We build small forestry loaders and sell them to contractors who clear energy wood along roads, field edges and power lines. They need a guillotine tree felling head: it takes hold of a standing tree, cuts it close to the ground, carries it aside and lays it on a pile, all from the driver's seat. The head comes with its rotator and hanging link, on a new tip for our telescopic boom.

We want the first heads working with contractors this season, and about 60 a year after that. Owners work far from a dealer, in mud, frost and wood chips. They must be able to change the knife and grease the head with hand tools.

The loader gives oil only, by six lines along the boom. There is no electrical supply. A held stem must stay held when the loader's valves return to neutral or a line on the boom fails.

| Need | Target or limit |
|---|---|
| Largest stem, softwood | 230 mm |
| Smallest stem held | 80 mm |
| Opening for the tree | at least 500 mm |
| Stump on flat ground | at most 100 mm |
| Knife's cutting stroke | at most 2.5 s |
| Load of stems | 200 kg |
| Tip from upright to lying | 90° |
| Turn about the hanging axis | at least 150° each way |
| Length, front to back | at most 1,250 mm |
| Head, rotator and link | at most 400 kg |
| Oil | 190 bar working, 210 bar peak, 40 l/min |
| Ports on the head | G3/8 |
| Boom, 1,300 mm behind its end pin | nested tubes 122 x 176, 150 x 214 and 178 x 252 mm, 6 mm wall |
| Our extension cylinders, to be fitted in the tip | 63/36 and 40/24, on 25 mm pins |

---

**What a 230 mm stem asks for**

Three loads size the head: the knife's thrust, which something in front of the stem must hold; the grip on a 200 kg load; and the tipping of that load. The head hangs free, so the thrust has to close inside it and never reach the boom.

**A knife that slides**

| Option | At 230 mm | Verdict |
|---|---|---|
| Knife swinging on a side pivot | With the pivot 175 mm from the stem's centre, 95 kN needs 16.6 kN m, so the same cylinder needs a 175 mm crank | Force changes with angle, and the head grows wide |
| Knife sliding in rails | Full force over the whole stroke | Chosen; it costs length |

An 80/45 cylinder at 190 bar gives 19 N/mm² x 5,027 mm² = 95.5 kN. Its 260 mm stroke takes 1.31 litres, or 2.0 s at 40 l/min. The edge starts 4.5 mm behind the saddle that backs the stem, and ends 25 mm past a full stem.

The 10 mm blade sits between two ribs, which run in four bronze rails with 0.5 mm of play. The cylinder's base floats on its pin, so the rails alone guide the knife. At full stroke 224 mm of rib is still in the rails.

**Jaws that hold the thrust**

Two hooked jaws close in front of the stem, and the knife passes between their plates. Each tip lands 77 mm ahead of a full stem's centre and takes half the thrust, 47.8 kN. Without friction the wedge presses each tip with 77 kN at 227 mm from the pivot, or 17.6 kN m. With friction this falls to 11.5 kN m at 0.3, and 9.0 at 0.5. At the 210 bar peak it is 19.5 kN m without friction, 12.7 at 0.3 and 11.3 at 0.4.

Each jaw has its own cylinder, which works at 94 mm from the pivot on a full stem.

| Bore and holding pressure | Jaw holds | Verdict |
|---|---|---|
| 63 mm, 250 bar | 7.3 kN m | Too little |
| 80 mm, 250 bar | 11.8 kN m | Enough from a friction of 0.4, but takes 61% more oil at each grip |
| 63 mm, 400 bar | 11.7 kN m | Chosen for the model; needs friction of at least 0.4, so a larger bore must replace it |

The price is 124.7 kN on each jaw cylinder's pins. They are 35 mm, in 30 mm wide bushes: 119 MPa against a swinging limit of 140. The pivots are 40 mm pins in double shear. I estimate 176 kN on each, or 73 MPa on its two bushes.

**Arms that centre and carry**

Two separate arm cylinders would let the stem drift sideways, and the jaws need it central. So one 63/32 cylinder turns the single arm, and two diagonal links bring the twin arm with it. The single tine passes between the twin ones with 16 mm on each side.

While gripping, the cylinder gives 59.2 kN on 72 to 92 mm, so 4.3 to 5.4 kN m. At a tine tip 0.4 m out, with friction of 0.3, the lower figure carries 3.2 kN; the load weighs 2.0.

The cylinder's rod is anchored 104 mm from the middle of one frame post and twists it with 6.2 kN m at 190 bar, and 8.1 at the 250 bar where the arms give way. That post is solid 60 x 80 bar, then at about 127 MPa against a shear yield near 190, so the anchor lugs don't bear on a 5 mm wall. The other post is box section.

**Tipping and turning**

| Axis | Needs | Has |
|---|---|---|
| Tilt, raising the empty head | 260 kg at no more than 0.4 m: 1.0 kN m | 44 kN on 51 mm when lying: 2.2 kN m |
| Rotator | Hangs 505 kg, or 5 kN | 4.5 t class, 900 N m |

The head lays its load down and rises empty. A counterbalance valve steadies it on the way down.

Two of the six lines turn the rotator. Two pass through its shaft to grip and cut. The tilt's pair passes outside, which rules out endless turning; a rotator with stops at 170° each way protects these hoses. A four-way shaft would allow endless turning, but the task doesn't ask for it.

**One pair of lines for grip and cut**

A valve block on the frame does the sequencing by pressure. Closing shuts jaws and arms, and at 140 bar the knife starts. Opening draws back the knife first, then the jaws from 70 bar and the arms from 145 bar. A short stroke therefore frees knife and jaws while the arms keep the stem, but with a weaker grip: at 70 bar their valve lets the trapped 190 bar down to 180, and the rod side takes off 52. The 128 left carry 2.2 kN against 2.0, which is too close, so the valve's ratio and setting must be worked out with the accumulator. Jaws, arms and tilt each lock behind valves in this block, so a failed boom line doesn't drain them. As bark gives way the arms can still lose their grip, until they have an accumulator.

Hoses to jaws, arms and tilt are DN6 for 420 bar. The others are DN10 for 330 bar.

**The boom tip**

The nested tubes slide on acetal pads, and side plates on the middle tube carry both extension cylinders. Two 20 mm nose lugs hold the 30 mm boom pin. The six lines run through a sheet guide and down behind a cover.

**Making 60 a year**

Plate, bar and tube need no tooling, so nearly everything is cut, welded, and reamed where pins must line up. The link is the exception: its two pins cross at right angles, and one casting avoids welds between them.

| Pieces | Material | Process and what it asks |
|---|---|---|
| Housing, frame, bracket, boom parts | S355 | Laser-cut or sawn, welded; bores finished afterwards where they must line up |
| Blade, knife ribs | Wear steel, 450 HB | Cut, milled; edge ground with coolant |
| Jaw plates, tine ribs, cylinder ears | Wear steel, 450 HB | Laser-cut, welded |
| Tine faces, saddle | S355 | Laser-cut and rolled, each to a single radius |
| Hood, hose guide, covers | S235 | Laser-cut; hood and guide bent |
| Pins | 42CrMo4 | Turned; bearing pins hardened and ground |
| Barrels, rods | S355 | Barrels honed after welding; rods chromed |
| Pistons, glands | Ductile iron | Turned from cast bar |
| Hanging link | Cast steel | Sand-cast with 1.5° draft, then bored |
| Guide rails | Phosphor bronze | Milled; one shape fits all four corners |
| Slide pads | Acetal | Turned |

Rotator, valves, bushes, seals, fittings, buffers and hoses are bought.

**Building and servicing it**

1. Weld, machine and paint the weldments; press in the bushes and close the cylinders. The bracket passes 2 mm from the tilt tube's ends, too close for a fillet, so the outer welds there fill 4 mm bevels and are dressed flush.
2. Screw in the rails, slide in the knife with its cylinder from the front, and pin it.
3. Fit hood and jaws, then the frame with its valve block.
4. Fit arms, saddle, tilt cylinder and bracket.
5. Add rotator and link, hang the head, lay the hoses, bleed, and set the valves.

Four M12 screws hold the blade. A key reaches them through the floor's openings, and the blade slides out forwards. Nipples grease the rails and the main pivots. Both jobs need only hand tools.

**Check against the brief**

| Target | Verdict |
|---|---|
| 230 mm softwood | Missed on a slippery stem: below a friction of about 0.4 full thrust opens the jaws, and their larger cylinders have to be worked out. On other stems to be tested: stroke suffices, but force and jaw grip depend on the wood |
| Hold 80 mm | To be tested; I estimate 68 mm |
| Opening 500 mm | Met: over 570 mm between tine tips, fully open |
| Stump 100 mm | Met: edge 75 mm up when the hood rests on flat ground |
| Cut 2.5 s | Met by flow: 2.0 s |
| Load 200 kg | Upright grip met by calculation, 3.2 kN against 2.0, but not surely while the jaws open; grip on a lying load still to be worked out; tipping missed when the load lies level with its centre more than about 1.5 m from the tilt pin |
| Tip 90° | The tilt joint gives about 94°, but the free-hanging head also swings to its balance; the stem's own angle is to be tested |
| Turn 150° | The rotator gives 170° each way; whether the tilt hoses' loop allows it is to be tested |
| Length 1,250 mm | Met: about 1,120 mm |
| Mass 400 kg | Estimated 305 kg without the changes under open points; weigh the first one |
| Held in neutral or after a boom line fails | Missed as bark gives way: valves on the head lock the grip, but no accumulator makes up the loss. The arms' cylinder needs one, with a bleed valve; its size has to be worked out |
| Oil, ports, boom sections | Met, jaws aside: six lines, hoses for at least 330 bar against the 210 peak; G3/8; tubes 122 x 176, 150 x 214 and 178 x 252 mm, 6 mm wall |
| Extension cylinders | Room and pins met: both are drawn in, on 25 mm pins; oil missed, since their lines are still to be designed |
| Mud, frost, wood chips | Rods have wipers and the floor lets chips out; frost isn't shown: the buyer must name the lowest temperature, and steel, seals, hoses and oil be chosen for it |
| First heads this season, 60 a year | Not shown: the open points come first, then dates and shop hours have to be worked out |

Weak spots that I accept, unless a change is named:

- Full thrust on a full stem relies on the jaw tips biting. On a slippery stem the jaws give way. They need 90 mm cylinders: 40 N/mm² x 6,362 mm² x 94 mm = 23.9 kN m, above the 19.5 without friction at 210 bar. These sit further out and take twice the oil, and pins, eyes, lugs and pivots must grow to match.
- The arms can't open for a second stem while they hold the first.
- The valves don't guard the short hoses between block and cylinders. The holding valves must move onto the cylinders, which takes new ports there.
- The tilt gives way at 250 bar, or 2.9 kN m when lying. A level load of 200 kg reaches that with its centre 1.5 m from the tilt pin, and then sinks without being asked to. Cylinder, crank and lugs must be resized for the longest 200 kg load, whose centre has to be settled first; this costs oil and mass. Whether the arms, with their accumulator, hold that load when it lies is still to be worked out.
- If the twin arm alone takes the whole grip, the welds between its link ears and tine faces are highly stressed. Inspect them on the first head. Before it is built, they must be worked out for this load and enlarged to suit.

**Open points**

The model that follows doesn't have these changes yet, and all six hold up its release:

- holding valves on the cylinders
- accumulator for the arms, with their valve's ratio and setting
- stronger tilt, and the arms' grip on a lying load
- link ear welds
- larger jaw cylinders
- oil lines for the extension cylinders

design.py (build123d, millimetres) builds the pieces and their assembly, and ends with product, the parts list, where each made piece names the folder of its shop programs. Its other words: bodies: what moves as one, the first standing still; joins: how the copies of a body hold; joints: a tree, each at 0 in the pose drawn; stops: copies that meet at the end of a range; loops: pins that close a linkage; cables: drawn only; order: each copy with the way it comes from, and how far; show: about six seconds of the product at work; stands: false if it is held, hung or bolted down; mounted: what a wall, door or bench holds; part_of: the larger machine; carries: the load of its use; yearly: how many are made in a year; spec: the ratings, loads, sizes and flows of such a product; drives: what moves each axis; tools: tool points with their payload. Part 1 of 4:

FILE: design.py
"""Guillotine felling head for 230 mm stems, with its rotator and link, on the tip of a loader's boom."""
import math
from typing import NamedTuple

from build123d import *


# The head is laid out with x across it, the tree entering from -y, and z = 0 midway between the jaw plates.
BAR, RELIEF_BAR = 190, 210  # working and highest pressure of the supply
HOLD_BAR, ARM_HOLD_BAR, TILT_HOLD_BAR, KNIFE_BAR = 400, 250, 250, 140  # jaws, arms and tilt give way at these, and the knife starts at the last
STEM = 230
PLAY = 0.05  # comes off every pin
SLIP = 0.4  # of a hub in the plates that are welded round it, and of a spacer on its pin
END_PLAY, CLIP_PLAY, SHIM_T = 0.8, 2.5, 2  # along a pin with a nut; before a circlip, where a shim is picked to suit the plates as rolled
G38, G14, PIPE_PITCH = 16.66, 13.16, 1.337  # ISO 228 G3/8 and G1/4
REAMING_STOCK = 0.4  # on the diameter
EDGE_BREAK = 0.3  # of cut edges that a hand meets: tumbled, milled, or dressed by hand on long and formed pieces; it isn't drawn
COARSE = {6: 1, 8: 1.25, 10: 1.5, 12: 1.75, 16: 2, 20: 2.5}

# Knife housing
DECK_T, ROOM = 12, 48  # floor and roof; half the height between them
DECK_TOP = ROOM + DECK_T
HOUSING_X, HOUSING_FRONT, HOUSING_REAR = 160, -34, 692
WALL_T, WALL_FRONT = 10, 52
DECK_X = HOUSING_X - WALL_T + 3  # floor and roof leave an open corner on each wall, which takes a 7 mm fillet from outside
BULKHEAD_T = 12
BULKHEAD_Y = HOUSING_REAR - BULKHEAD_T
DECK_REAR = HOUSING_REAR - 6  # the bulkhead stands out, for a fillet weld all round
EAR_R, DOUBLER_T = 38, 10  # round the jaws' pins
LUG_PAD_T, LUG_PAD_Y = 20, (352, 438)
EAR_RUN, EAR_ROOT_R, WING_RUN, WING_ROOT_R = 150, 150, 70, 60  # the ears, and the wings over the lug pads, run out gently into floor and roof
RAIL_L, RAIL_FRONT, RAIL_W, RAIL_LIP = 400, 44, 32, 8
RAIL_Y = RAIL_FRONT + RAIL_L / 2
RAIL_SCREW_X, RAIL_SCREW_PITCH = 132, 165
RAIL_SCREW_Y = [RAIL_Y + k * RAIL_SCREW_PITCH for k in (-1, 0, 1)]
GREASE_WAY, GREASE_DEEP, GREASE_L, GREASE_FEED = 4, 1.5, 370, 130  # each rail's groove, and its feed from the rail's middle
ACCESS_D = 20  # lets an M8 screw and its key pass
HOSE_WINDOW = (48, 114, 334, 630)  # x and y of the roof's window, over both hose nuts of the knife's cylinder
HOOD_T, HOOD_R, HOOD_W, HOOD_H, HOOD_TOP, HOOD_FRONT = 3, 4, 329, 159, 76, 445
HOOD_SCREWS = [(x, z) for x in (-120, 120) for z in (-28, 28)]
RUNNER_L, RUNNER_W, RUNNER_T = 200, 22, 8
HANG = HOOD_H - HOOD_TOP  # the hood just touches the ground

# Knife; along y from the edge
KNIFE_HOME, KNIFE_STROKE, KNIFE_OUT = -32, 260, 158  # the edge runs 25 past a full stem, which beds into the jaws
BLADE_T, BLADE_L, BLADE_Z, BEVEL = 10, 275, -13, 15
KNIFE_X, RIB_T, RIB_H, RIB_L = 141, 20, 46, 560
GROOVE, KEY_DEEP, TONGUE_T, TONGUE_X = 8, 3.5, 9, 119  # the ribs' grooves for blade and carrier, and the blade's milled sides
RIB_X = KNIFE_X - RIB_T
CARRIER_X = RIB_X + KEY_DEEP
CARRIER_TIP, CARRIER_FRONT, CARRIER_REAR = 212, 258, 307  # its front is hollowed like the saddle
BLADE_SCREWS = [(s * x, y) for x, y in ((55, 259), (90, 255)) for s in (1, -1)]
RIB_SCREWS = [(238, 10), (291, 0)]  # y and z
SPIGOT_D, SPIGOT_L, SPIGOT_LOCK = 30, 22, 12  # the rod screws into the carrier, M30 x 1.5
KNIFE_PIN, KNIFE_PIN_Y, KNIFE_PIN_Z, KNIFE_PIN_R = 30, 654, 14, 24  # the cylinder's base swivels and floats on this pin
GUIDE_PLAY = 0.5

# Jaws; in the plan from the pivot, open
JAW_AT = (175, 0)
JAW_T, JAW_GAP, JAW_HUB_D, JAW_ROOT = 20, 50, 60, 42
JAW_H = JAW_GAP + 2 * JAW_T
JAW_LEVER, JAW_LEVER_ANGLE = 100, 52
JAW_RAM_AT = (218, 381)
JAW_PIN, JAW_SEAT, MAIN_PIN, MAIN_SEAT, BUSH_L = 40, 44, 35, 39, 30
KEEPER_T, KEEPER_W, KEEPER_L, KEEPER_BITE, KEEPER_PITCH = 6, 28, 66, 6, 40  # DIN 15058 form

# Cylinders; along z from the base pin, closed
EYE_T, EYE_R, EYE_FOOT, RAM_PIN, RAM_SEAT = 25, 24, 28, 25, 28
LUG_T, LUG_GAP = 15, 27
LUG_Z = (-LUG_GAP / 2 - LUG_T, LUG_GAP / 2)
JAW_RAM_PIN, JAW_RAM_SEAT = 35, 39  # the jaws' cylinders hold the knife's thrust, and have heavier pins and eyes than the others
JAW_EYE_T, JAW_EYE_R, JAW_EYE_FOOT_W, JAW_LEVER_R = 30, 33, 50, 30
JAW_LUG_T, JAW_LUG_R, JAW_LUG_REAR = 20, 38, 52
JAW_LUG_GAP, JAW_LUG_FRONT = JAW_EYE_T + 2, EYE_FOOT - 2  # the lugs clear the eye's sides and the cylinder's base
JAW_LUG_Z = (-JAW_LUG_GAP / 2 - JAW_LUG_T, JAW_LUG_GAP / 2)
BARREL_Z, BASE_SPIGOT, END_GAP, PISTON_L, ROD_OUT = 36, 4, 2, 36, 11
PISTON_Z = BARREL_Z + BASE_SPIGOT + END_GAP
GLAND_L, GLAND_FLANGE, GLAND_NOSE, GLAND_THREAD = 46, 6, 11, 12
PORT_D, PORT_H, PORT_HOLE = 26, 16, 8
WELD_V, RUN_OUT = 3.5, 10  # the bevels of barrel and base, a V of about 60 degrees through the wall; the bore is 1 wider so far, for the hone


class Ram(NamedTuple):
    bore: float
    tube: float
    rod: float
    thread: float  # of the piston on the rod, 1.5 pitch
    stroke: float

    @property
    def gland_z(self):
        return PISTON_Z + PISTON_L + self.stroke + END_GAP

    @property
    def barrel_l(self):
        return self.gland_z + GLAND_L - GLAND_FLANGE - BARREL_Z

    @property
    def closed(self):
        return self.gland_z + GLAND_L + ROD_OUT + EYE_FOOT

    @property
    def ports(self):
        return BARREL_Z + 19, self.gland_z + 2

    @property
    def push(self):
        return BAR / 10 * math.pi / 4 * self.bore**2

    @property
    def pull(self):
        return self.push - BAR / 10 * math.pi / 4 * self.rod**2


RAM = Ram(63, 78, 32, 24, 135)  # jaws and arms
TILT_RAM = RAM._replace(stroke=120)
KNIFE_RAM = Ram(80, 92, 45, 30, KNIFE_STROKE)
KNIFE_ROD_END = KNIFE_PIN_Y + KNIFE_PIN_Z - KNIFE_HOME - CARRIER_REAR

# Frame
BASE_T, BASE_REAR = 12, 332
BASE_TOP = DECK_TOP + BASE_T
FRAME_BOLTS = [(s * x, y) for x, y in ((35, 62), (98, 62), (104, 262), (46, 312)) for s in (1, -1)]
BEAM_L, BEAM_W, BEAM_H = 490, 60, 50
TOP_BEAM, TOP_BEAM_Z = 45, 412
POST_X, POST_Y, HOOP_TOP = 150, 172, 388
BOX_W, BOX_D, BOX_WALL, BOX_R = 60, 80, 5, 10
POST_FRONT, POST_REAR = POST_Y - BOX_D / 2, POST_Y + BOX_D / 2
STAY_T, STAY_X = 30, 140
ANVIL_L, ANVIL_W, ANVIL_T = 264, 30, 10
TILT_AT, TILT_SWING = (376, 247), 90
TILT_LUG_X, TUBE_D = 69, 56
TUBE_L = 2 * (TILT_LUG_X + LUG_T)
TUBE_BEVEL = 4  # at its ends, filled by welds that are dressed flush, since the bracket's cheeks pass close by
CRANK, CRANK_ANGLE, CRANK_T, CRANK_WASHER = 85, 154, 10, 5

# Saddle
SADDLE_R, SADDLE_T, SADDLE_HALF = 170, 8, 49
SADDLE_Z, SADDLE_SIDE, SADDLE_CROWN = 408, 200, 255
BACK_T, BACK_L, SADDLE_BOLT_X = 6, 410, 168
BACK_Y = -TOP_BEAM / 2 - BACK_T
SADDLE_Y = BACK_Y - SADDLE_T - SADDLE_R
SADDLE_SCREW_Z = TOP_BEAM_Z + TOP_BEAM / 2
SADDLE_RIB_W, GUSSET_T = 30, 10
BRACE_W, BRACE_H, BRACE_ANGLE = 48, 130, 12

# Holding arms; in the plan from the pivot
ARM_X, ARM_PIN, ARM_SEAT, HUB_D, HUB_BORE = 200, 30, 34, 56, 32
WASHER_T = 1.5  # DIN 988 shims, picked to leave 0.5 to 1 of end play
HUB_TOP, TWIN_HUB_Z, SINGLE_HUB_Z = TOP_BEAM_Z - 2, BASE_TOP + BEAM_H + 2, 174
ARM_SPACER_D, ARM_SPACER_L = HUB_D - 2, SINGLE_HUB_Z - TWIN_HUB_Z
ARM_SPACER_BEVEL = 10  # at its foot, filled by a weld through the wall
HUB_NIPPLE_Z = 365
TINE_Z, TINE_STEP = 255, 86
TINE_R, TINE_T, TINE_CENTRE, TINE_END = 280, 10, (-178, -223), -39
TINE_H, TINE_TIP, TINE_TAPER, FLARE, FLARE_L = 70, 22, 230, 25, 70
TINE_RIB_T, RIB_WRAP, LEVER_RING = 20, 48, 38
SINGLE_OPEN = 9  # how much further out than the twin arm the single one stands; the ties make this up before the tines reach a stem
LEVER, LEVER_ANGLE, EAR, EAR_ANGLE = 92, 30, 105, 275
ARM_RAM_Z, ARM_RAM_AT = TINE_Z + (LUG_GAP - TINE_RIB_T) / 2, (180, 68)
RAM_EAR_BACK, RAM_EAR_TAIL = (5, -10, 80), 26  # centre and radius of the cylinder ears' back, and the degrees of the tine's face that they follow
LEVER_Z, TIE_Z, TIE_T, TIE_W = (186, 316), (202, 332), 15, 28

# Tilt bracket; its top face has axes of its own, z along the rotator
LEAN, BRACKET_AT = 11, (294, 618)
CHEEK_T, CHEEK_X, TOP_T, TOP_L = 10, 86, 12, 216
CHEEK_KNEE, CHEEK_R = (290, 303), 44
SLOT_W, SLOT_Y, SLOT_LOW = 36, 40, -44
FRONT_T, FRONT_L, ARCH_W, ARCH_DOWN = 8, 222, 128, 48
BOSS_D, BOSS_L = 60, 24
STOP_AT, STOP_ANGLE, STOP_T, STOP_SPAN = (196, 424), 50, 10, (-25, 35)
BUFFER_D, BUFFER_H, BUFFER_X = 45, 30, 49
FLANGE_D, FLANGE_T, FLANGE_PCD, LOCK_WASHER_T = 186, 15, 160, 2.5
SOCKET_D, SOCKET_H, CROSS_PIN_Z = 92, 72, 44

# Rotator and link
SHAFT_D, SHAFT_PORT_Z, ROTATOR_Z, RING_Z, CAP_Z, EYE_Z, EYE_W = 59, 104, 158, 256, 298, 372, 73
CAP_D, CAP_PORT_Z, CAP_PORTS = 134, 282, ((232, 15), (204, 15), (174, 40), (146, 35))  # round the cap, and rising
GUARD_T, GUARD_ANGLE, GUARD_Y, GUARD_ARM, GUARD_BEND, GUARD_END, GUARD_LIFT, GUARD_R = 8, 195, 80, 24, 108, 185, 30, 10
LINK_L, LINK_W, LINK_R, FORK_GAP, FORK_T, FORK_W = 247, 76, 45, 78, 19, 112
TOE, TOE_R = 74, 8  # the rear ear's toe lands on the rotator's cap before anything meets a hose end
DRAFT = 1.5
BOOM_SWING, LINK_SWING = (-182.3, 58), (-104.6, 63.1)  # free, until the parts meet

# Boom tip; y along the boom from the link's pin, z square to it
BOOM_RISE, BOOM_END, BOOM_WALL, BOOM_R = 16, 1300, 6, 12
NOSE_T, NOSE_END, NOSE_CAP_T = 20, 165, 10
INNER, MIDDLE, OUTER = (61, -28, 148), (75, -50, 164), (89, -72, 180)  # half width, bottom, top
MIDDLE_FRONT, OUTER_FRONT, OUTER_R, COLLAR_T = 215, 400, 9, 10
MIDDLE_PADS, OUTER_PADS = [(287, 100)], [(472, 119), (472, -3)]
PAD_BOSS_D, PAD_BOSS_H, PAD_THREAD, PAD_NOSE, PAD_L = 104, 20, 76, 48, 27
PAD_HOLE, PEG_HOLE = 50, 25  # for the wear plugs behind the pad screws, and for the pegs of the slide pads
SLIDE_D, SLIDE_IN = 80, 50  # the pads that the tubes bear on, and how far from their ends
SLIDE_PLAY = 0.8  # over the upper pads, for the tubes' heights, which stray by 0.6 together
UPPER_PIN, LOWER_PIN = (492, 302), (279, 204)
INNER_PIN = (208, LOWER_PIN[1])  # the lower cylinder's rod holds the inner tube here
RIM_L, RIM_W, RIM_T, RIMS = 200, 10, 8, ((218, 52), (406, 24))
STRAP_W, STRAP_T, STRAP_BOLTS = 54, 25, [(413, -85), (441, -85)]
PIPE_BLOCK, PIPE_BLOCK_Y, PIPE_Z = (30, 50, 80), 600, (200, 242)
COVER_T, COVER_FOOT, COVER_HEAD, SHEET_T = 8, (110, 235), (290, 421), 3
COVER_BOLTS, COVER_STAYS = [(85, 53), (140, 18), (142, 86)], [(170, 204), (334, 366)]
LOWER_BARREL, UPPER_BARREL, YOKE_Y = 46, 76, 600
STAND_T, GUIDE_BOLTS, GUIDE_STAY = 12, [(562, 368), (606, 368)], [(552, 425), (500, 377), (448, 366)]
GUIDE_X, GUIDE_FRONT, GUIDE_Z, GUIDE_H, BAR_D = 70, 628, 376, 58, 20

LOW = (Align.CENTER, Align.CENTER, Align.MIN)
HIGH = (Align.CENTER, Align.CENTER, Align.MAX)
UP, DOWN, RIGHT, LEFT, BACK, FORE = (0, 0, 1), (0, 0, -1), (1, 0, 0), (-1, 0, 0), (0, 1, 0), (0, -1, 0)
SIDES = (1, -1)


# ---------------------------------------------------------------- sketches and holes
def polar(r, angle, about=(0, 0)):
    return about[0] + r * math.cos(math.radians(angle)), about[1] + r * math.sin(math.radians(angle))


def heading(a, b):
    return math.degrees(math.atan2(b[1] - a[1], b[0] - a[0]))


def outline(*corners):
    """A polygon; a corner's third number is its radius."""
    with BuildSketch() as sketch:
        Polygon(*[c[:2] for c in corners], align=None)
        for x, y, r in (c for c in corners if len(c) > 2):
            fillet(sketch.vertices().sort_by_distance((x, y, 0))[0], r)
    face = sketch.face()
    return face if face.normal_at().Z > 0 else -face


def both_sides(*half):
    """The corners of an outline's right half, and their mirror images."""
    return [*half, *[(-c[0], *c[1:]) for c in reversed(half)]]


def belt(*circles):
    """The outline that runs anticlockwise over circles (x, y, r), tangent to each; a negative r is a hollow."""
    pairs = list(zip(circles, circles[1:] + circles[:1]))
    normals = [heading(a, b) - math.degrees(math.acos((a[2] - b[2]) / math.dist(a[:2], b[:2]))) for a, b in pairs]
    with BuildSketch() as sketch:
        with BuildLine():
            for (a, b), before, after in zip(pairs, normals[-1:] + normals, normals):
                turn = (after - before) % 360 - 360 * (a[2] < 0)
                if a[2]:
                    ThreePointArc(*(polar(a[2], before + k * turn / 2, a) for k in range(3)))
                Line(polar(a[2], after, a), polar(b[2], after, b))
        make_face()
    return sketch.face()


def half_section(*points):
    """Half of a turned piece, from points (diameter, z)."""
    return Plane.XZ * outline(*[(d / 2, z) for d, z in points])


def sag(x, length, depth):
    """How far an arc that drops by depth over length has left its tangent at x."""
    r = (length**2 + depth**2) / (2 * depth)
    return r - math.sqrt(r * r - x * x) if x > 0 else 0


def rolled(centre, r, t, start, end, edges):
    """Plate rolled to the inner radius r between two angles; edges(s) gives its lower and upper z at s along its middle."""
    span, steps = math.radians(abs(end - start)) * (r + t / 2), 40
    sections = []
    for k in range(steps + 1):
        share = (k - 0.2) / (steps - 0.4)
        low, high = edges(share * span)
        a, b = (polar(radius, start + share * (end - start), centre) for radius in (r - 2, r + t + 2))
        sections.append(Wire.make_polygon([(*a, low), (*b, low), (*b, high), (*a, high)]))
    with BuildPart() as shell:
        with BuildSketch(Plane(origin=(*centre, 0), x_dir=(*polar(1, min(start, end)), 0), z_dir=(*polar(1, min(start, end) - 90), 0))):
            with Locations((r + t / 2, 0)):
                Rectangle(t, 800)
        revolve(axis=Axis((*centre, 0), UP), revolution_arc=abs(end - start))
        add(Solid.make_loft(sections), mode=Mode.INTERSECT)
    return shell.part


class Bore(NamedTuple):
    """A machined hole from a point on a face. kind: plain, tap, ream or sink; a blind tapped hole is drilled three pitches deeper.
    In a valve's cavity also flat (a counterbore), land (reamed so deep, and drilled 1 deeper) and cone (a 60 degree lead-in that is d wide at that depth)."""
    at: tuple
    along: tuple
    d: float
    depth: float
    kind: str = "plain"
    blind: bool = False
    pitch: float = 0

    @property
    def lead(self):
        return self.pitch or COARSE[self.d]

    @property
    def core(self):
        return round((self.d - self.lead) * 20) / 20


def clearance(m):
    return {8: 9, 10: 11, 12: 13.5}[m]


def cut(bores):
    """Takes the holes out of the part that is being built."""
    for b in bores:
        with Locations(Plane(origin=b.at, z_dir=-Vector(b.along))):
            d, depth = (clearance(b.d) if b.kind == "sink" else b.d), b.depth
            Cylinder(d / 2, depth, align=HIGH, mode=Mode.SUBTRACT)
            if b.kind == "sink":  # for ISO 10642
                Cone(d / 2, 1.12 * b.d, 1.12 * b.d - d / 2, align=HIGH, mode=Mode.SUBTRACT)
            if b.kind == "tap" and b.blind:
                d, depth = b.core, depth + 3 * b.lead
                Cylinder(d / 2, depth, align=HIGH, mode=Mode.SUBTRACT)
            if b.kind == "land":
                d, depth = d - REAMING_STOCK, depth + 1
                Cylinder(d / 2, depth, align=HIGH, mode=Mode.SUBTRACT)
            with Locations((0, 0, -depth)):
                if b.kind == "cone":
                    Cone(d / 2 - 2, d / 2, 2 / math.tan(math.radians(30)), align=HIGH, mode=Mode.SUBTRACT)
                if b.blind:
                    Cone(0, d / 2, 0.3 * d, align=HIGH, mode=Mode.SUBTRACT)


def through(points, d, t, kind="plain", along=DOWN):
    """Holes through a plate that lies on z = 0."""
    return [Bore((x, y, t if along == DOWN else 0), along, d, t, kind) for x, y in points]


def plate(face, t, bores=()):
    with BuildPart() as part:
        extrude(face, amount=t)
        cut(bores)
    return part.part


def strip(length, width, t, bores=()):
    with BuildPart() as part:
        Box(length, width, t, align=LOW)
        cut(bores)
    return part.part


def sleeve(outside, bore, length, bores=(), edge=0.5):
    with BuildPart() as part:
        Cylinder(outside / 2, length, align=LOW)
        Hole(bore / 2)
        chamfer(part.edges().filter_by(GeomType.CIRCLE), edge)
        cut(bores)
    return part.part


def channel(width, height, length, t, r):
    """Bent sheet along y; its web lies on z = 0 and its legs stand up."""
    x = width / 2
    with BuildPart() as part:
        extrude(Plane.XZ * outline(*both_sides((x, 0, r + t), (x, height), (x - t, height), (x - t, t, r))), amount=length, dir=BACK)
    return part.part


# ---------------------------------------------------------------- knife housing
JAW_PINS = [(s * JAW_AT[0], JAW_AT[1]) for s in SIDES]
RAIL_SCREWS = [(s * RAIL_SCREW_X, y) for s in SIDES for y in RAIL_SCREW_Y]
RAIL_NIPPLES = [(s * RAIL_SCREW_X, RAIL_Y + GREASE_FEED) for s in SIDES]


def keeper_off(pin):
    """From a pin's middle to its keeper's."""
    return pin / 2 - KEEPER_BITE + KEEPER_W / 2 + 0.2


KEEPER_X, KEEPER_Y = JAW_AT[0] - keeper_off(JAW_PIN), KNIFE_PIN_Y - keeper_off(KNIFE_PIN)
JAW_KEEPER_SCREWS = [(s * KEEPER_X, JAW_AT[1] + k * KEEPER_PITCH / 2) for s in SIDES for k in SIDES]
KNIFE_KEEPER_SCREWS = [(s * KEEPER_PITCH / 2, KEEPER_Y) for s in SIDES]
DECK_BORES = [*through(JAW_PINS, JAW_PIN, DECK_T, "ream"), *through([(0, KNIFE_PIN_Y)], KNIFE_PIN, DECK_T, "ream"), *[Bore((*p, DECK_T), DOWN, 8, DECK_T, "tap", pitch=1) for p in RAIL_NIPPLES]]
FLOOR_BORES = DECK_BORES + through(RAIL_SCREWS, 8, DECK_T, "sink", UP) + through(JAW_KEEPER_SCREWS + KNIFE_KEEPER_SCREWS, 8, DECK_T, "tap")
ROOF_BORES = DECK_BORES + through(RAIL_SCREWS, 8, DECK_T, "sink") + through(FRAME_BOLTS, 12, DECK_T, "tap")


def deck():
    (x, y), wide, (start, end) = JAW_AT, HOUSING_X + LUG_PAD_T + 6, LUG_PAD_Y
    ear = [(x - 35, HOUSING_FRONT), (x - 25, y - EAR_R), (x + EAR_R, y - EAR_R, EAR_R - 2), (x + EAR_R, y + EAR_R, EAR_R - 2), (DECK_X, y + EAR_RUN, EAR_ROOT_R)]
    return outline(*both_sides(*ear, (DECK_X, start - WING_RUN, WING_ROOT_R), (wide, start - 6, 6), (wide, end + 4, 6), (DECK_X, end + 4, 4), (DECK_X, DECK_REAR)))


DOUBLER_X, DOUBLER_Y = 50, KEEPER_PITCH / 2 + 9
DOUBLER_BORES = through([(0, 0)], JAW_PIN, DOUBLER_T, "ream") + through([(-keeper_off(JAW_PIN), k * KEEPER_PITCH / 2) for k in SIDES], 8, DOUBLER_T, "tap")


def make_ear_doubler():
    half = [(-DOUBLER_X, -DOUBLER_Y, 6), (-25, -EAR_R), (EAR_R, -EAR_R, EAR_R - 2)]
    return plate(outline(*half, *[(x, -y, *r) for x, y, *r in reversed(half)]), DOUBLER_T, DOUBLER_BORES)


def make_floor_plate():
    with BuildPart() as part:
        extrude(deck(), amount=DECK_T)
        with BuildSketch():
            with Locations((0, 195), (0, 470)):
                RectangleRounded(200, 180, 20)  # lets chips out, and a key reach the screws of blade and valve block
        extrude(amount=DECK_T, mode=Mode.SUBTRACT)
        cut(FLOOR_BORES)
    return part.part


def make_roof_plate():
    x0, x1, y0, y1 = HOSE_WINDOW
    with BuildPart() as part:
        extrude(deck(), amount=DECK_T)
        extrude(outline((x0, y0, 14), (x1, y0, 14), (x1, y1, 14), (x0, y1, 14)), amount=DECK_T, mode=Mode.SUBTRACT)
        with Locations(*[(x, BLOCK_Y + y) for x, y in BLOCK_SCREWS]):
            Hole(ACCESS_D / 2)
        cut(ROOF_BORES)
    return part.part


def make_side_wall():
    return strip(DECK_REAR - WALL_FRONT, 2 * ROOM, WALL_T)


BULKHEAD_BORES = through(HOOD_SCREWS, 8, BULKHEAD_T, "tap")


def make_bulkhead():
    return strip(2 * (HOUSING_X - WALL_T), 2 * ROOM, BULKHEAD_T, BULKHEAD_BORES)


LUG_BORES = through([(0, 0)], RAM_PIN, LUG_T, "ream")


def lug(reach, left, right):
    """A lug with its hole at the origin and its foot along x = reach."""
    return plate(belt((0, 0, EYE_R), (reach, right, 0), (reach, left, 0)), LUG_T, LUG_BORES)


JAW_LUG_BORES = through([(0, 0)], JAW_RAM_PIN, JAW_LUG_T, "ream")


def make_jaw_lug():  # deepest behind the pin, where the thrust goes; its fillet is 10 outside, and 4 on the eye's side
    reach = JAW_RAM_AT[0] - HOUSING_X - LUG_PAD_T
    return plate(belt((0, JAW_LUG_FRONT - JAW_LUG_R, JAW_LUG_R), (reach, -JAW_LUG_REAR, 0), (reach, JAW_LUG_FRONT, 0)), JAW_LUG_T, JAW_LUG_BORES)


def make_lug_pad():  # spreads the lugs' load to floor and roof
    return strip(LUG_PAD_Y[1] - LUG_PAD_Y[0], 2 * ROOM, LUG_PAD_T)


RAIL_H = ROOM - RIB_H / 2 - GUIDE_PLAY
RAIL_BACK = HOUSING_X - WALL_T - RAIL_SCREW_X - 0.2
RAIL_STEP = KNIFE_X + GUIDE_PLAY - RAIL_SCREW_X
RAIL_BORES = [Bore((y - RAIL_Y, 0, 0), UP, 8, 15, "tap", True) for y in RAIL_SCREW_Y] + through([(s * GREASE_FEED, 0) for s in SIDES], GREASE_WAY + 1, RAIL_H, along=UP)


def make_guide_rail():  # fits in any corner: one feed meets a nipple, and floor or roof shuts the other
    front = RAIL_BACK - RAIL_W
    section = outline((front, 0), (RAIL_BACK, 0), (RAIL_BACK, RAIL_H + RAIL_LIP), (RAIL_STEP, RAIL_H + RAIL_LIP), (RAIL_STEP, RAIL_H), (front, RAIL_H))
    with BuildPart() as part:
        extrude(Plane.YZ * section, amount=RAIL_L / 2, both=True)
        with BuildSketch(Plane.XY.offset(RAIL_H)):
            SlotCenterToCenter(GREASE_L, GREASE_WAY)
        extrude(amount=-GREASE_DEEP, mode=Mode.SUBTRACT)
        cut(RAIL_BORES)
    return part.part


HOOD_L = HOUSING_REAR + HOOD_T - HOOD_FRONT


def make_hood():
    return channel(HOOD_W, HOOD_H, HOOD_L, HOOD_T, HOOD_R)


def make_hood_runner():  # carries the housing when the head is set down on its hood
    return strip(RUNNER_W, RUNNER_L, RUNNER_T)


def make_hood_end():
    x = HOOD_W / 2 - HOOD_T
    with BuildPart() as part:
        extrude(outline(*both_sides((x, HOOD_TOP - HOOD_H), (x, HOOD_TOP - HOOD_T, HOOD_R))), amount=HOOD_T)
        with Locations(*HOOD_SCREWS):
            Hole(clearance(8) / 2)
    return part.part


# ---------------------------------------------------------------- knife
BLADE_X = RIB_X + GROOVE - 0.6
BEVEL_L = BLADE_T / 2 / math.tan(math.radians(BEVEL))
BLADE_BORES = through(BLADE_SCREWS, 12, BLADE_T, "sink", UP)


def make_blade():
    section = outline((0, BLADE_T / 2), (BEVEL_L, 0), (BLADE_L, 0), (BLADE_L, BLADE_T), (BEVEL_L, BLADE_T))
    with BuildPart() as part:
        extrude(Plane.YZ * section, amount=BLADE_X, both=True)
        with Locations(*[(s * BLADE_X, BLADE_L / 2, 0) for s in SIDES]):
            Box(2 * (BLADE_X - TONGUE_X), BLADE_L, BLADE_T - TONGUE_T, align=LOW, mode=Mode.SUBTRACT)  # sized from the top face, whatever the plate measures
        cut(BLADE_BORES)
    return part.part


SEAT_Z = BLADE_Z + BLADE_T
GROOVE_W, GROOVE_Z, GROOVE_END = TONGUE_T + 0.4, SEAT_Z - TONGUE_T / 2, BLADE_L + 2
KEY_W, KEY_Y = CARRIER_REAR - CARRIER_TIP + 0.1, (CARRIER_TIP + CARRIER_REAR) / 2


def rib_outline():
    return outline((0, BLADE_Z - 4), (40, -RIB_H / 2, 60), (RIB_L, -RIB_H / 2, 6), (RIB_L, RIB_H / 2, 6), (56, RIB_H / 2, 130), (0, SEAT_Z + 4))


def rib_bores(side):
    return through(RIB_SCREWS, 10, RIB_T, "sink", DOWN if side > 0 else UP)


def knife_rib(side):
    """Its long edges are milled, and its grooves are sized from its outer face."""
    with BuildPart() as part:
        extrude(rib_outline(), amount=RIB_T)
        with BuildSketch(Plane.XY.offset(0 if side > 0 else RIB_T - GROOVE)):
            with Locations((0, GROOVE_Z)):
                SlotCenterToCenter(2 * GROOVE_END, GROOVE_W)  # holds the blade's side
        extrude(amount=GROOVE, mode=Mode.SUBTRACT)
        with Locations((KEY_Y, 0, 0 if side > 0 else RIB_T)):
            Box(KEY_W, RIB_H, 2 * KEY_DEEP, mode=Mode.SUBTRACT)  # keys the carrier, so that the screws bear no thrust
        cut(rib_bores(side))
    return part.part


def make_right_knife_rib():
    return knife_rib(1)


def make_left_knife_rib():
    return knife_rib(-1)


CARRIER_BORES = [
    *[Bore((x, y, SEAT_Z), UP, 12, RIB_H / 2 - SEAT_Z, "tap") for x, y in BLADE_SCREWS],
    Bore((0, CARRIER_REAR - SPIGOT_LOCK, -RIB_H / 2), UP, 8, (RIB_H - SPIGOT_D) / 2 + 2, "tap"),
    *[Bore((s * CARRIER_X, y, z), (-s, 0, 0), 10, 16, "tap", True) for s in SIDES for y, z in RIB_SCREWS],
]
CARRIER_SOCKET = [Bore((0, CARRIER_REAR, 0), FORE, SPIGOT_D - 1.5, SPIGOT_L + 5), Bore((0, CARRIER_REAR, 0), FORE, SPIGOT_D, SPIGOT_L + 2.5, "tap", pitch=1.5)]


def carrier_outline():
    with BuildSketch() as plan:
        with Locations((0, KEY_Y)):
            Rectangle(2 * CARRIER_X, CARRIER_REAR - CARRIER_TIP)
        with Locations((0, CARRIER_FRONT - SADDLE_R)):
            Circle(SADDLE_R, mode=Mode.SUBTRACT)
    return plan.face()


def make_knife_carrier():
    with BuildPart() as part:
        extrude(carrier_outline(), amount=RIB_H / 2, both=True)
        with Locations((0, 0, SEAT_Z)):
            Box(2 * KNIFE_X, 2 * BLADE_L, RIB_H, align=HIGH, mode=Mode.SUBTRACT)  # the blade's seat; its step takes the thrust
        cut(CARRIER_SOCKET + CARRIER_BORES)
    return part.part


# ---------------------------------------------------------------- jaws
JAW_EYE = polar(JAW_LEVER, JAW_LEVER_ANGLE)
JAW_BORES = through([JAW_EYE], JAW_RAM_PIN, JAW_T, "ream")


def make_jaw_plate():
    with BuildPart() as part:
        extrude(belt((0, 0, JAW_ROOT), (60, -41, -25), (40, -140, -125), (173, -168, 9), (122, -84, 105), (*JAW_EYE, JAW_LEVER_R)), amount=JAW_T)
        Hole((JAW_HUB_D + SLIP) / 2)
        cut(JAW_BORES)
    return part.part


def make_jaw_filler():  # ends short of the tip, since the knife's ribs pass there when the jaw is shut
    return plate(belt((108, 2, 12), (190, -37, 9), (184, -28, 11), (146, 3, 12)), JAW_GAP)


def nipple_bore(outside, bore, z):
    return Bore((outside / 2, 0, z), LEFT, 8, (outside - bore) / 2 + 1, "tap", pitch=1)


def seats(d, length):
    return [Bore((0, 0, 0), UP, d, BUSH_L + 2, "ream", True), Bore((0, 0, length), DOWN, d, BUSH_L + 2, "ream", True)]


JAW_HUB_BORES = [nipple_bore(JAW_HUB_D, JAW_PIN + 2, JAW_H / 2), *through([(0, 0)], JAW_SEAT, JAW_H, "ream")]


def make_jaw_hub():
    return sleeve(JAW_HUB_D, JAW_PIN + 2, JAW_H, JAW_HUB_BORES)


def main_pin(d, length, bores=()):
    with BuildPart() as part:
        Cylinder((d - PLAY) / 2, length, align=LOW)
        chamfer(part.edges().filter_by(GeomType.CIRCLE), 1)
        cut(bores)
    return part.part


KEEPER_END, KEEPER_SLOT = 6, KEEPER_T + 0.6
KNIFE_PIN_L = 2 * DECK_TOP + KEEPER_T + KEEPER_END
JAW_PIN_L = KNIFE_PIN_L + 2 * DOUBLER_T - 1


def kept_pin(d, length):
    with BuildPart() as part:
        add(main_pin(d, length))
        with Locations((d - KEEPER_BITE, 0, KEEPER_END + KEEPER_T / 2)):
            Box(d, d, KEEPER_SLOT, mode=Mode.SUBTRACT)  # for the keeper
    return part.part


def make_jaw_pin():
    return kept_pin(JAW_PIN, JAW_PIN_L)


def make_knife_pin():
    return kept_pin(KNIFE_PIN, KNIFE_PIN_L)


def make_keeper():
    with BuildPart() as part:
        with BuildSketch():
            RectangleRounded(KEEPER_W, KEEPER_L, 4)
            with GridLocations(0, KEEPER_PITCH, 1, 2):
                Circle(clearance(8) / 2, mode=Mode.SUBTRACT)
        extrude(amount=KEEPER_T)
    return part.part


# ---------------------------------------------------------------- cylinders
EYE_BORES = through([(0, 0)], RAM_SEAT, EYE_T, "ream")


def make_cylinder_eye():
    return plate(belt((0, 0, EYE_R), (EYE_FOOT, -EYE_R + 4, 0), (EYE_FOOT, EYE_R - 4, 0)), EYE_T, EYE_BORES)


JAW_EYE_BORES = through([(0, 0)], JAW_RAM_SEAT, JAW_EYE_T, "ream")


def make_jaw_cylinder_eye():
    return plate(belt((0, 0, JAW_EYE_R), (EYE_FOOT, -JAW_EYE_FOOT_W / 2, 0), (EYE_FOOT, JAW_EYE_FOOT_W / 2, 0)), JAW_EYE_T, JAW_EYE_BORES)


def cylinder_base(ram, z, bores=()):
    spigot, top = ram.bore + 0.7, BARREL_Z + BASE_SPIGOT  # the spigot backs the weld's root
    with BuildPart() as part:
        revolve(half_section((0, z), (ram.tube - 6, z), (ram.tube, z + 3), (ram.tube, BARREL_Z - WELD_V), (ram.bore + 2, BARREL_Z), (spigot, BARREL_Z), (spigot, top - 1), (spigot - 2, top), (0, top)), Axis.Z)
        cut(bores)
    return part.part


def make_cylinder_base():
    return cylinder_base(RAM, EYE_FOOT)


KNIFE_BASE_BORES = [Bore((0, KNIFE_RAM.tube / 2, KNIFE_PIN_Z), FORE, KNIFE_PIN + 0.5, KNIFE_RAM.tube)]  # loose, so that the rails alone guide the knife


def make_knife_cylinder_base():
    return cylinder_base(KNIFE_RAM, KNIFE_PIN_Z - KNIFE_PIN_R, KNIFE_BASE_BORES)


MOUTH_L = GLAND_THREAD + 6


def port_bores(ram):
    return [Bore((ram.tube / 2, 0, z - BARREL_Z), LEFT, PORT_HOLE, (ram.tube - ram.bore) / 2 + 1) for z in ram.ports]


def barrel(ram):
    end, mouth = ram.barrel_l, ram.bore + 3
    with BuildPart() as part:
        revolve(half_section((ram.bore, RUN_OUT + 1), (ram.bore + 1, RUN_OUT), (ram.bore + 1, 0), (ram.bore + 2, 0), (ram.tube, WELD_V), (ram.tube, end - 0.5), (ram.tube - 1, end),
                             (mouth, end), (mouth, end - MOUTH_L), (ram.bore + 1.5, end - MOUTH_L), (ram.bore, end - MOUTH_L - 2)), Axis.Z)
        cut(port_bores(ram))
    return part.part


def make_cylinder_barrel():
    return barrel(RAM)


def make_tilt_cylinder_barrel():
    return barrel(TILT_RAM)


def make_knife_cylinder_barrel():
    return barrel(KNIFE_RAM)


PORT_FOOT = 3


def port_blank():
    with BuildPart() as part:
        with Locations((0, 0, -PORT_FOOT)):
            Cylinder(PORT_D / 2, PORT_H + PORT_FOOT, align=LOW)
        chamfer(part.edges().sort_by(Axis.Z)[-1], 1)
        Hole(G38 / 2)  # G3/8
    return part.part


def port_boss(ram):
    with BuildPart() as part:
        add(port_blank())
        with Locations((0, 0, -ram.tube / 2)):
            Cylinder(ram.tube / 2, 2 * PORT_D, rotation=(90, 0, 0), mode=Mode.SUBTRACT)  # sits on the barrel
    return part.part


def make_port_boss():
    return port_boss(RAM)


def make_knife_port_boss():
    return port_boss(KNIFE_RAM)


SEAL_Z, SEAL_W, SEAL_DEPTH = 25, 8, 5  # the piston's groove
BAND_W, BAND_T, BAND_GAP, PISTON_BAND_Z, ROD_BAND_Z = 5.6, 1.5, 0.3, 16.5, 4  # piston and rod run on guide rings, and clear the metal by the gap
RING_Z0, RING_W, RING_CORD, RING_DEPTH = 13, 4, 3, 2.5  # the gland's O-ring
BACK_UP_T, SCARF_GAP, SCARF_ANGLE = 1.4, 0.4, 30  # its back-up ring after ISO 3601-4 lies in the same groove, on the side away from the oil
CUP_Z, CUP_H, WIPER_H = 14, 7, 7
RELIEF, UNDERCUT, NECK_CORD = 3, 2.4, 2  # behind the rod's thread; there an O-ring seals the piston on the rod
LEAD_IN_L, LEAD_IN_ANGLE = 1.3, 20  # the piston's mouth eases that ring in, after ISO 3601-2


def spanner_bores(ram, z, along):
    return [Bore((s * (ram.bore + ram.rod + 8) / 4, 0, z), along, 5, 5, blind=True) for s in SIDES]


def piston_bores(ram):
    return [Bore((s * (ram.bore + ram.thread - 9) / 4, 0, 0), UP, 5, 5, blind=True) for s in SIDES]


def groove(rim, floor, z, width):
    return [(rim, z), (floor, z), (floor, z + width), (rim, z + width)]


def piston(ram):
    d, nose = ram.bore - BAND_GAP, ram.bore - 9
    grooves = groove(d, ram.bore - 2 * BAND_T, PISTON_BAND_Z, BAND_W) + groove(d, ram.bore - 2 * SEAL_DEPTH, SEAL_Z, SEAL_W)
    seat, flare = (ram.thread - UNDERCUT) / 2 + 0.8 * NECK_CORD, LEAD_IN_L * math.tan(math.radians(LEAD_IN_ANGLE))
    with BuildPart() as part:
        revolve(half_section((0, 0), (nose, 0), (nose, 14), (d - 1, 14), (d, 14.5), *grooves, (d, PISTON_L - 0.5), (d - 1, PISTON_L), (0, PISTON_L)), Axis.Z)
        with Locations((0, 0, PISTON_L)):
            CounterBoreHole(ram.thread / 2, seat, RELIEF + 1)
            Cone(seat, seat + flare, LEAD_IN_L, align=HIGH, mode=Mode.SUBTRACT)
        cut(piston_bores(ram))
    return part.part


def make_piston():
    return piston(RAM)


def make_knife_piston():
    return piston(KNIFE_RAM)


GLAND_NECK = GLAND_L - GLAND_FLANGE
GLAND_THREAD_Z = GLAND_NECK - 3 - GLAND_THREAD


def gland(ram):
    d, nose, root, thread, bore, cup = ram.bore - 0.1, ram.bore - 9, ram.bore - 2 * RING_DEPTH, ram.bore + 3, ram.rod + BAND_GAP, ram.rod + 10
    outside = [(nose, 0), (nose, GLAND_NOSE - 1), (d - 1, GLAND_NOSE - 1), (d, GLAND_NOSE), *groove(d, root, RING_Z0, RING_W + BACK_UP_T),
               (d, GLAND_THREAD_Z), (thread - 2, GLAND_THREAD_Z), (thread, GLAND_THREAD_Z + 1), (thread, GLAND_NECK - 3), (d, GLAND_NECK - 3), (d, GLAND_NECK), (ram.tube, GLAND_NECK), (ram.tube, GLAND_L - 1), (ram.tube - 2, GLAND_L)]
    inside = [(cup, GLAND_L), (cup, GLAND_L - WIPER_H), (bore, GLAND_L - WIPER_H), *groove(bore, cup, CUP_Z, CUP_H + 1)[::-1], *groove(bore, ram.rod + 2 * BAND_T, ROD_BAND_Z, BAND_W)[::-1], (bore, 0)]
    with BuildPart() as part:
        revolve(half_section(*outside, *inside), Axis.Z)
        cut(spanner_bores(ram, GLAND_L, DOWN))
    return part.part


def make_gland():
    return gland(RAM)


def make_knife_gland():
    return gland(KNIFE_RAM)


ROD_Z, ROD_SHOULDER = PISTON_Z + 1, PISTON_Z + PISTON_L


def piston_end(ram):
    """The rod's thread, its relief, and the lead-in that lets the seals pass."""
    m, neck = ram.thread, ram.thread - UNDERCUT
    return [(0, ROD_Z), (neck, ROD_Z), (m, ROD_Z + UNDERCUT / 2), (m, ROD_SHOULDER - RELIEF), (neck, ROD_SHOULDER - RELIEF), (neck, ROD_SHOULDER), (ram.rod - 2, ROD_SHOULDER), (ram.rod - PLAY, ROD_SHOULDER + 4)]


def piston_rod(ram):
    end, d = ram.closed - EYE_FOOT, ram.rod - PLAY
    with BuildPart() as part:
        revolve(half_section(*piston_end(ram), (d, end - 5), (d - 10, end), (0, end)), Axis.Z)
    return part.part


def make_piston_rod():
    return piston_rod(RAM)


def make_tilt_piston_rod():
    return piston_rod(TILT_RAM)


def make_knife_piston_rod():
    d, z, tip, neck = KNIFE_RAM.rod - PLAY, KNIFE_ROD_END, KNIFE_ROD_END + SPIGOT_L, SPIGOT_D - UNDERCUT
    with BuildPart() as part:
        revolve(half_section(*piston_end(KNIFE_RAM), (d, z - 1), (d - 2, z), (neck, z), (neck, z + RELIEF), (SPIGOT_D, z + RELIEF), (SPIGOT_D, tip - UNDERCUT / 2), (neck, tip), (0, tip)), Axis.Z)
    return part.part


class Clip(NamedTuple):
    """A circlip after DIN 471."""
    shaft: float
    groove: float
    t: float
    back: float  # the ring's width opposite the gap
    lug: float  # the lugs' height across the ring
    wide: float  # a lug's width along the ring
    gap: float  # between the lugs, fitted
    hole: float  # for the pliers

CLIP, JAW_CLIP = Clip(RAM_PIN, 23.9, 1.2, 3, 4.4, 4, 4.2, 2), Clip(JAW_RAM_PIN, 33, 1.5, 3.9, 5.6, 5, 5, 2.5)
PIN_HEAD_RIM, PIN_HEAD_H, PIN_TAIL, JAW_PIN_TAIL = 7, 4, 7.5, 8.5


def clip_pin(grip, clip=CLIP, tail=PIN_TAIL):
    """A headed pin; its head bears on z = 0 and its circlip lies under the grip."""
    d, head, slot, tip = clip.shaft - PLAY, clip.shaft + PIN_HEAD_RIM, clip.t + 0.1, -grip - tail
    with BuildPart() as part:
        revolve(half_section((0, tip), (d - 2, tip), (d, tip + 1), *groove(d, clip.groove, -grip - CLIP_PLAY - slot, slot), (d, 0),
                             (head, 0), (head, PIN_HEAD_H - 1), (head - 2, PIN_HEAD_H), (0, PIN_HEAD_H)), Axis.Z)
    return part.part


LUG_GRIP, LEVER_GRIP = LUG_GAP + 2 * LUG_T, TIE_Z[1] + TIE_T - LEVER_Z[0]
JAW_GRIP = JAW_H + 2  # with the end play, it spans three plates at their thickest
JAW_LUG_GRIP = JAW_LUG_GAP + 2 * JAW_LUG_T


def make_cylinder_pin():
    return clip_pin(LUG_GRIP)


def make_jaw_cylinder_pin():
    return clip_pin(JAW_LUG_GRIP, JAW_CLIP, JAW_PIN_TAIL)


def make_jaw_rod_pin():
    return clip_pin(JAW_GRIP, JAW_CLIP, JAW_PIN_TAIL)


def make_lever_pin():
    return clip_pin(LEVER_GRIP)


SPACER_D = 46
JAW_BOSS_T, LEVER_SPACER_T = 8, 12
JAW_BOSS_BORES = through([(0, 0)], JAW_RAM_PIN, JAW_BOSS_T, "ream")
LEVER_BOSS_L = LEVER_Z[1] - ARM_RAM_Z - LUG_GRIP / 2
TIE_SLEEVE_L = LEVER_Z[1] - TIE_Z[0] - TIE_T - 1


def make_jaw_boss():  # bears the pin right beside the rod's eye
    with BuildPart() as part:
        Cylinder(JAW_LEVER_R - 4, JAW_BOSS_T, align=LOW)
        cut(JAW_BOSS_BORES)
    return part.part


def make_lever_spacer():
    return make_ring(RAM_PIN + SLIP, SPACER_D, LEVER_SPACER_T)


def make_crank_washer():
    return make_ring(RAM_PIN + SLIP, SPACER_D - 6, CRANK_WASHER)


LEVER_BOSS_BORES = through([(0, 0)], RAM_PIN, LEVER_BOSS_L, "ream")


def make_lever_boss():
    return sleeve(SPACER_D, RAM_PIN - 1, LEVER_BOSS_L, LEVER_BOSS_BORES)


def make_tie_sleeve():
    return sleeve(SPACER_D - 10, RAM_PIN + 1, TIE_SLEEVE_L)


# ---------------------------------------------------------------- valve block
# Four load-holding cartridges screw in from the front: the load lies on the nose, the feed on the side port and the pilot on the port behind the thread.
# Gallery A, the close feed, runs through the side ports of the lower three, and passes under the nose of the knife's upright sequence valve.
# Gallery B, the open feed, leads to the rod sides; the way under "arms open" joins it to the lower pilot gallery.
# In the top row "raise feed" reaches the tilt valve's side port, and "tip feed" passes its pilot port on the way to "tip".
BLOCK_X, BLOCK_D, BLOCK_H = 95, 90, 100
BLOCK_Y = POST_REAR - 3 - BLOCK_D
PILOT_Y, FEED_Y, NOSE_Y = 21, 41, 64
ROW_A, ROW_B, ROW_T = 22, 50, 78
GALLERY_D, WAY_D, PILOT_D, RISER_D, PORT_DEEP = 11.8, 10, 8.5, 7, 15
# The cavities follow ISO 7789, size 20: a recess for the head's seal, M20 x 1.5, and reamed lands, each narrower than the last and with a lead-in
CAVITY_M, CAVITY_THREAD, CARTRIDGE_THREAD, RECESS_D, RECESS_DEEP = 20, 14, 12, 21.8, 2.4
CAVITY_CORE, CORE_DEEP = CAVITY_M - 1.5, 27
LANDS = ((17, 48), (15, 60))  # diameter and depth
VALVES = {"right jaw": (20, ROW_A), "left jaw": (-20, ROW_A), "arms": (-58, ROW_A), "tilt": (-20, ROW_T)}
SEQUENCE_AT, EDGE_X, OPEN_X = (63, FEED_Y), 82, 40
TOP_PORTS = {"arms close": (VALVES["arms"][0], NOSE_Y, ROW_A), "arms open": (OPEN_X - 5, PILOT_Y, ROW_A), "tip feed": (-EDGE_X, PILOT_Y, ROW_T)}  # the way leads to that point
REAR_PORTS = {
    "close feed": (EDGE_X, FEED_Y, ROW_A), "right close": (VALVES["right jaw"][0], NOSE_Y - 6, ROW_A), "left close": (VALVES["left jaw"][0], NOSE_Y - 6, ROW_A),
    "open feed": (-EDGE_X, PILOT_Y, ROW_B), "knife back": (EDGE_X, PILOT_Y, ROW_B), "right open": (OPEN_X, PILOT_Y, ROW_B), "left open": (-OPEN_X, PILOT_Y, ROW_B),
    "knife out": (*SEQUENCE_AT, ROW_T), "raise feed": (-EDGE_X, FEED_Y, ROW_T), "raise": (VALVES["tilt"][0], NOSE_Y - 6, ROW_T), "tip": (14, PILOT_Y, ROW_T),
}
GALLERIES = [  # y, z, diameter, and the x that each reaches from the left; the open ends are plugged
    (FEED_Y, ROW_A, GALLERY_D, BLOCK_X), (PILOT_Y, ROW_A, PILOT_D, BLOCK_X), (PILOT_Y, ROW_B, GALLERY_D, BLOCK_X),
    (FEED_Y, ROW_T, PILOT_D, VALVES["tilt"][0]), (PILOT_Y, ROW_T, GALLERY_D, REAR_PORTS["tip"][0]),
]
PLUGS = [Bore((s * BLOCK_X, y, z), (-s, 0, 0), G14, PORT_DEEP - 1, "tap", d < GALLERY_D, PIPE_PITCH) for y, z, d, x in GALLERIES for s in SIDES if s < 0 or x == BLOCK_X]
BLOCK_SCREWS = [(-39, 8), (60, 8), (-80, 72), (50, 72)]


def port(at, along, d, reach):
    return [Bore(at, along, G38, PORT_DEEP, "tap", True, PIPE_PITCH), Bore(at, along, d, reach, blind=True)]


def cavity(at, along, lands):
    bores = [Bore(at, along, RECESS_D, RECESS_DEEP, "flat"), Bore(at, along, CAVITY_CORE, CORE_DEEP, blind=True), Bore(at, along, CAVITY_M, CAVITY_THREAD, "tap", pitch=1.5)]
    for (d, depth), start in zip(lands, (CORE_DEEP, lands[0][1] + 1)):
        bores += [Bore(at, along, d + 1, start + 0.2, "cone"), Bore(at, along, d, depth, "land", True)]
    return bores


def block_bores():
    bores = [Bore((x, y, 0), UP, 8, 16, "tap", True) for x, y in BLOCK_SCREWS]
    bores += [Bore((-BLOCK_X, y, z), RIGHT, d, BLOCK_X + x, blind=x < BLOCK_X) for y, z, d, x in GALLERIES] + PLUGS
    for x, z in VALVES.values():
        bores += cavity((x, 0, z), BACK, LANDS)
    at = (*SEQUENCE_AT, BLOCK_H)
    bores += [*cavity(at, DOWN, LANDS[:1]), Bore(at, DOWN, WAY_D, BLOCK_H - ROW_A, blind=True)]
    for x, y, z in TOP_PORTS.values():
        bores += port((x, y, BLOCK_H), DOWN, RISER_D, BLOCK_H - z)
    for x, y, z in REAR_PORTS.values():
        bores += port((x, BLOCK_D, z), FORE, WAY_D, BLOCK_D - y)
    return bores


def make_valve_block():
    with BuildPart() as part:
        Box(2 * BLOCK_X, BLOCK_D, BLOCK_H, align=(Align.CENTER, Align.MIN, Align.MIN))
        cut(block_bores())
    return part.part


# ---------------------------------------------------------------- frame
BASE_BORES = through([(x, BLOCK_Y + y) for x, y in BLOCK_SCREWS], 8, BASE_T, "sink", UP)


def make_base_plate():
    x, notch, y = POST_X + BOX_W / 2 + 8, JAW_AT[0] - DOUBLER_X - 8, JAW_AT[1] + EAR_R + 8  # the notches clear the roof's doublers
    with BuildPart() as part:
        extrude(outline(*both_sides((notch, -BEAM_W / 2 + 6, 5), (notch, y, 8), (x, y, 5), (x, POST_REAR + 10, 20), (108, BASE_REAR, 15))), amount=BASE_T)
        with Locations(*FRAME_BOLTS):
            Hole(clearance(12) / 2)
        with Locations((-POST_X, POST_Y)):
            Hole(6)  # vents and drains the hollow post and the cross beam
        with Locations(*[(x, y) for x, y in RAIL_SCREWS if y < BASE_REAR]):
            Hole(ACCESS_D / 2)
        cut(BASE_BORES)
    return part.part


ARM_PINS = [(s * ARM_X, 0) for s in SIDES]
BEAM_BORES = through(ARM_PINS, ARM_PIN, BEAM_H, "ream")
SADDLE_BOLTS = (SADDLE_BOLT_X, 0, -SADDLE_BOLT_X)
TOP_BEAM_BORES = [
    *through(ARM_PINS, ARM_PIN, TOP_BEAM, "ream"),
    *[Bore((s * BEAM_L / 2, 0, TOP_BEAM / 2), (-s, 0, 0), 10, BEAM_L / 2 - ARM_X - ARM_PIN / 2 + 1, "tap") for s in SIDES],
    *[Bore((x, -TOP_BEAM / 2, TOP_BEAM / 2), BACK, 10, 22, "tap", True) for x in SADDLE_BOLTS],
]


def make_front_beam():
    return strip(BEAM_L, BEAM_W, BEAM_H, BEAM_BORES)


def make_top_beam():
    return strip(BEAM_L, TOP_BEAM, TOP_BEAM, TOP_BEAM_BORES)


def box_tube(w, h, wall, r, length, bores=()):
    with BuildPart() as part:
        with BuildSketch():
            RectangleRounded(w, h, r)
            RectangleRounded(w - 2 * wall, h - 2 * wall, r - wall, mode=Mode.SUBTRACT)
        extrude(amount=length)
        cut(bores)
    return part.part


POST_L = HOOP_TOP - BOX_W / 2 - BASE_TOP  # along the middle, to the mitre


def make_post():
    with BuildPart() as part:
        add(box_tube(BOX_W, BOX_D, BOX_WALL, BOX_R, POST_L + BOX_W))
        split(bisect_by=Plane(origin=(0, 0, POST_L), z_dir=(1, 0, -1)))
    return part.part


def make_anchor_post():  # solid, since the arms' cylinder twists it
    with BuildPart() as part:
        with BuildSketch():
            RectangleRounded(BOX_W, BOX_D, BOX_R)
        extrude(amount=POST_L + BOX_W)
        split(bisect_by=Plane(origin=(0, 0, POST_L), z_dir=(1, 0, -1)))
    return part.part


def make_cross_beam():
    with BuildPart() as part:
        with Locations((0, 0, -BOX_W)):
            add(box_tube(BOX_W, BOX_D, BOX_WALL, BOX_R, 2 * POST_X + 2 * BOX_W))
        split(bisect_by=Plane(origin=(0, 0, 0), z_dir=(1, 0, 1)))
        split(bisect_by=Plane(origin=(0, 0, 2 * POST_X), z_dir=(1, 0, -1)))
    return part.part


def make_stay():
    y, top = TOP_BEAM / 2, TOP_BEAM_Z + TOP_BEAM - 5
    return plate(outline((y, TOP_BEAM_Z + 2), (56, TOP_BEAM_Z - 8, 30), (96, 362, 20), (POST_FRONT, 362), (POST_FRONT, HOOP_TOP, BOX_R), (POST_REAR - 16, HOOP_TOP), (POST_REAR - 16, HOOP_TOP + 8, 4), (44, top, 40), (y, top)), STAY_T)


def make_anvil():
    return strip(ANVIL_L, ANVIL_W, ANVIL_T)


CRANK_AT = polar(CRANK, CRANK_ANGLE, TILT_AT)


def make_tilt_lug():
    (y, z), front = TILT_AT, POST_REAR + 38  # the valve block's elbows pass before its foot
    with BuildPart() as part:
        extrude(outline((front, BASE_TOP), (BASE_REAR - 4, BASE_TOP), (y - 16, 100, 30), (y + 4, 155, 100), (y + 64, z + 20, 44), (306, 336, 40), (POST_REAR, 372), (POST_REAR, 340), (POST_REAR + 14, 326, 10), (POST_REAR + 14, 250, 20), (front, 215, 30)), amount=LUG_T)
        with Locations(TILT_AT):
            Hole((TUBE_D + SLIP) / 2)
        with Locations(CRANK_AT):
            Hole(SLOT_W / 2)  # the crank's pin goes in here
        with BuildSketch():
            with Locations((312, 154)):
                SlotOverall(124, 46, rotation=90)  # the jaws' hoses pass here
        extrude(amount=LUG_T, mode=Mode.SUBTRACT)
    return part.part


TUBE_BORES = [nipple_bore(TUBE_D, MAIN_PIN + 2, TUBE_L / 2), *seats(MAIN_SEAT, TUBE_L)]


def make_tilt_tube():
    with BuildPart() as part:
        Cylinder(TUBE_D / 2, TUBE_L, align=LOW)
        chamfer(part.edges().filter_by(GeomType.CIRCLE), TUBE_BEVEL)
        Hole((MAIN_PIN + 2) / 2)
        cut(TUBE_BORES)
    return part.part


def lever_bores(reach, t=LUG_T):
    return through([(reach, 0)], RAM_PIN, t, "ream")


def lever(reach, ring, t=LUG_T):
    with BuildPart() as part:
        extrude(belt((0, 0, ring), (reach, 0, EYE_R)), amount=t)
        Hole((HUB_D + SLIP) / 2)
        cut(lever_bores(reach, t))
    return part.part


def make_tilt_crank():
    return lever(CRANK, 42, CRANK_T)


def make_anchor_lug():  # reaches round the post's outer corner
    face, flank = POST_FRONT - ARM_RAM_AT[1], ARM_RAM_AT[0] - POST_X - BOX_W / 2
    with BuildPart() as part:
        with BuildSketch():
            add(belt((0, 0, EYE_R), (face + 44, flank - 14, 4), (face + 48, flank + 2, 0), (face + 2, flank + BOX_W - 14, 0)))
            with Locations((face + BOX_D / 2, flank + BOX_W / 2)):
                RectangleRounded(BOX_D, BOX_W, BOX_R, mode=Mode.SUBTRACT)
        extrude(amount=LUG_T)
        cut(LUG_BORES)
    return part.part


# ---------------------------------------------------------------- saddle
SADDLE_L = math.radians(2 * SADDLE_HALF) * (SADDLE_R + SADDLE_T / 2)
SADDLE_BORES = [Bore((0, SADDLE_R - 1, SADDLE_SCREW_Z - SADDLE_Z), BACK, 20, SADDLE_T + 2)]


def saddle_edges(s):
    return 0, SADDLE_CROWN - sag(abs(s - SADDLE_L / 2), SADDLE_L / 2, SADDLE_CROWN - SADDLE_SIDE)
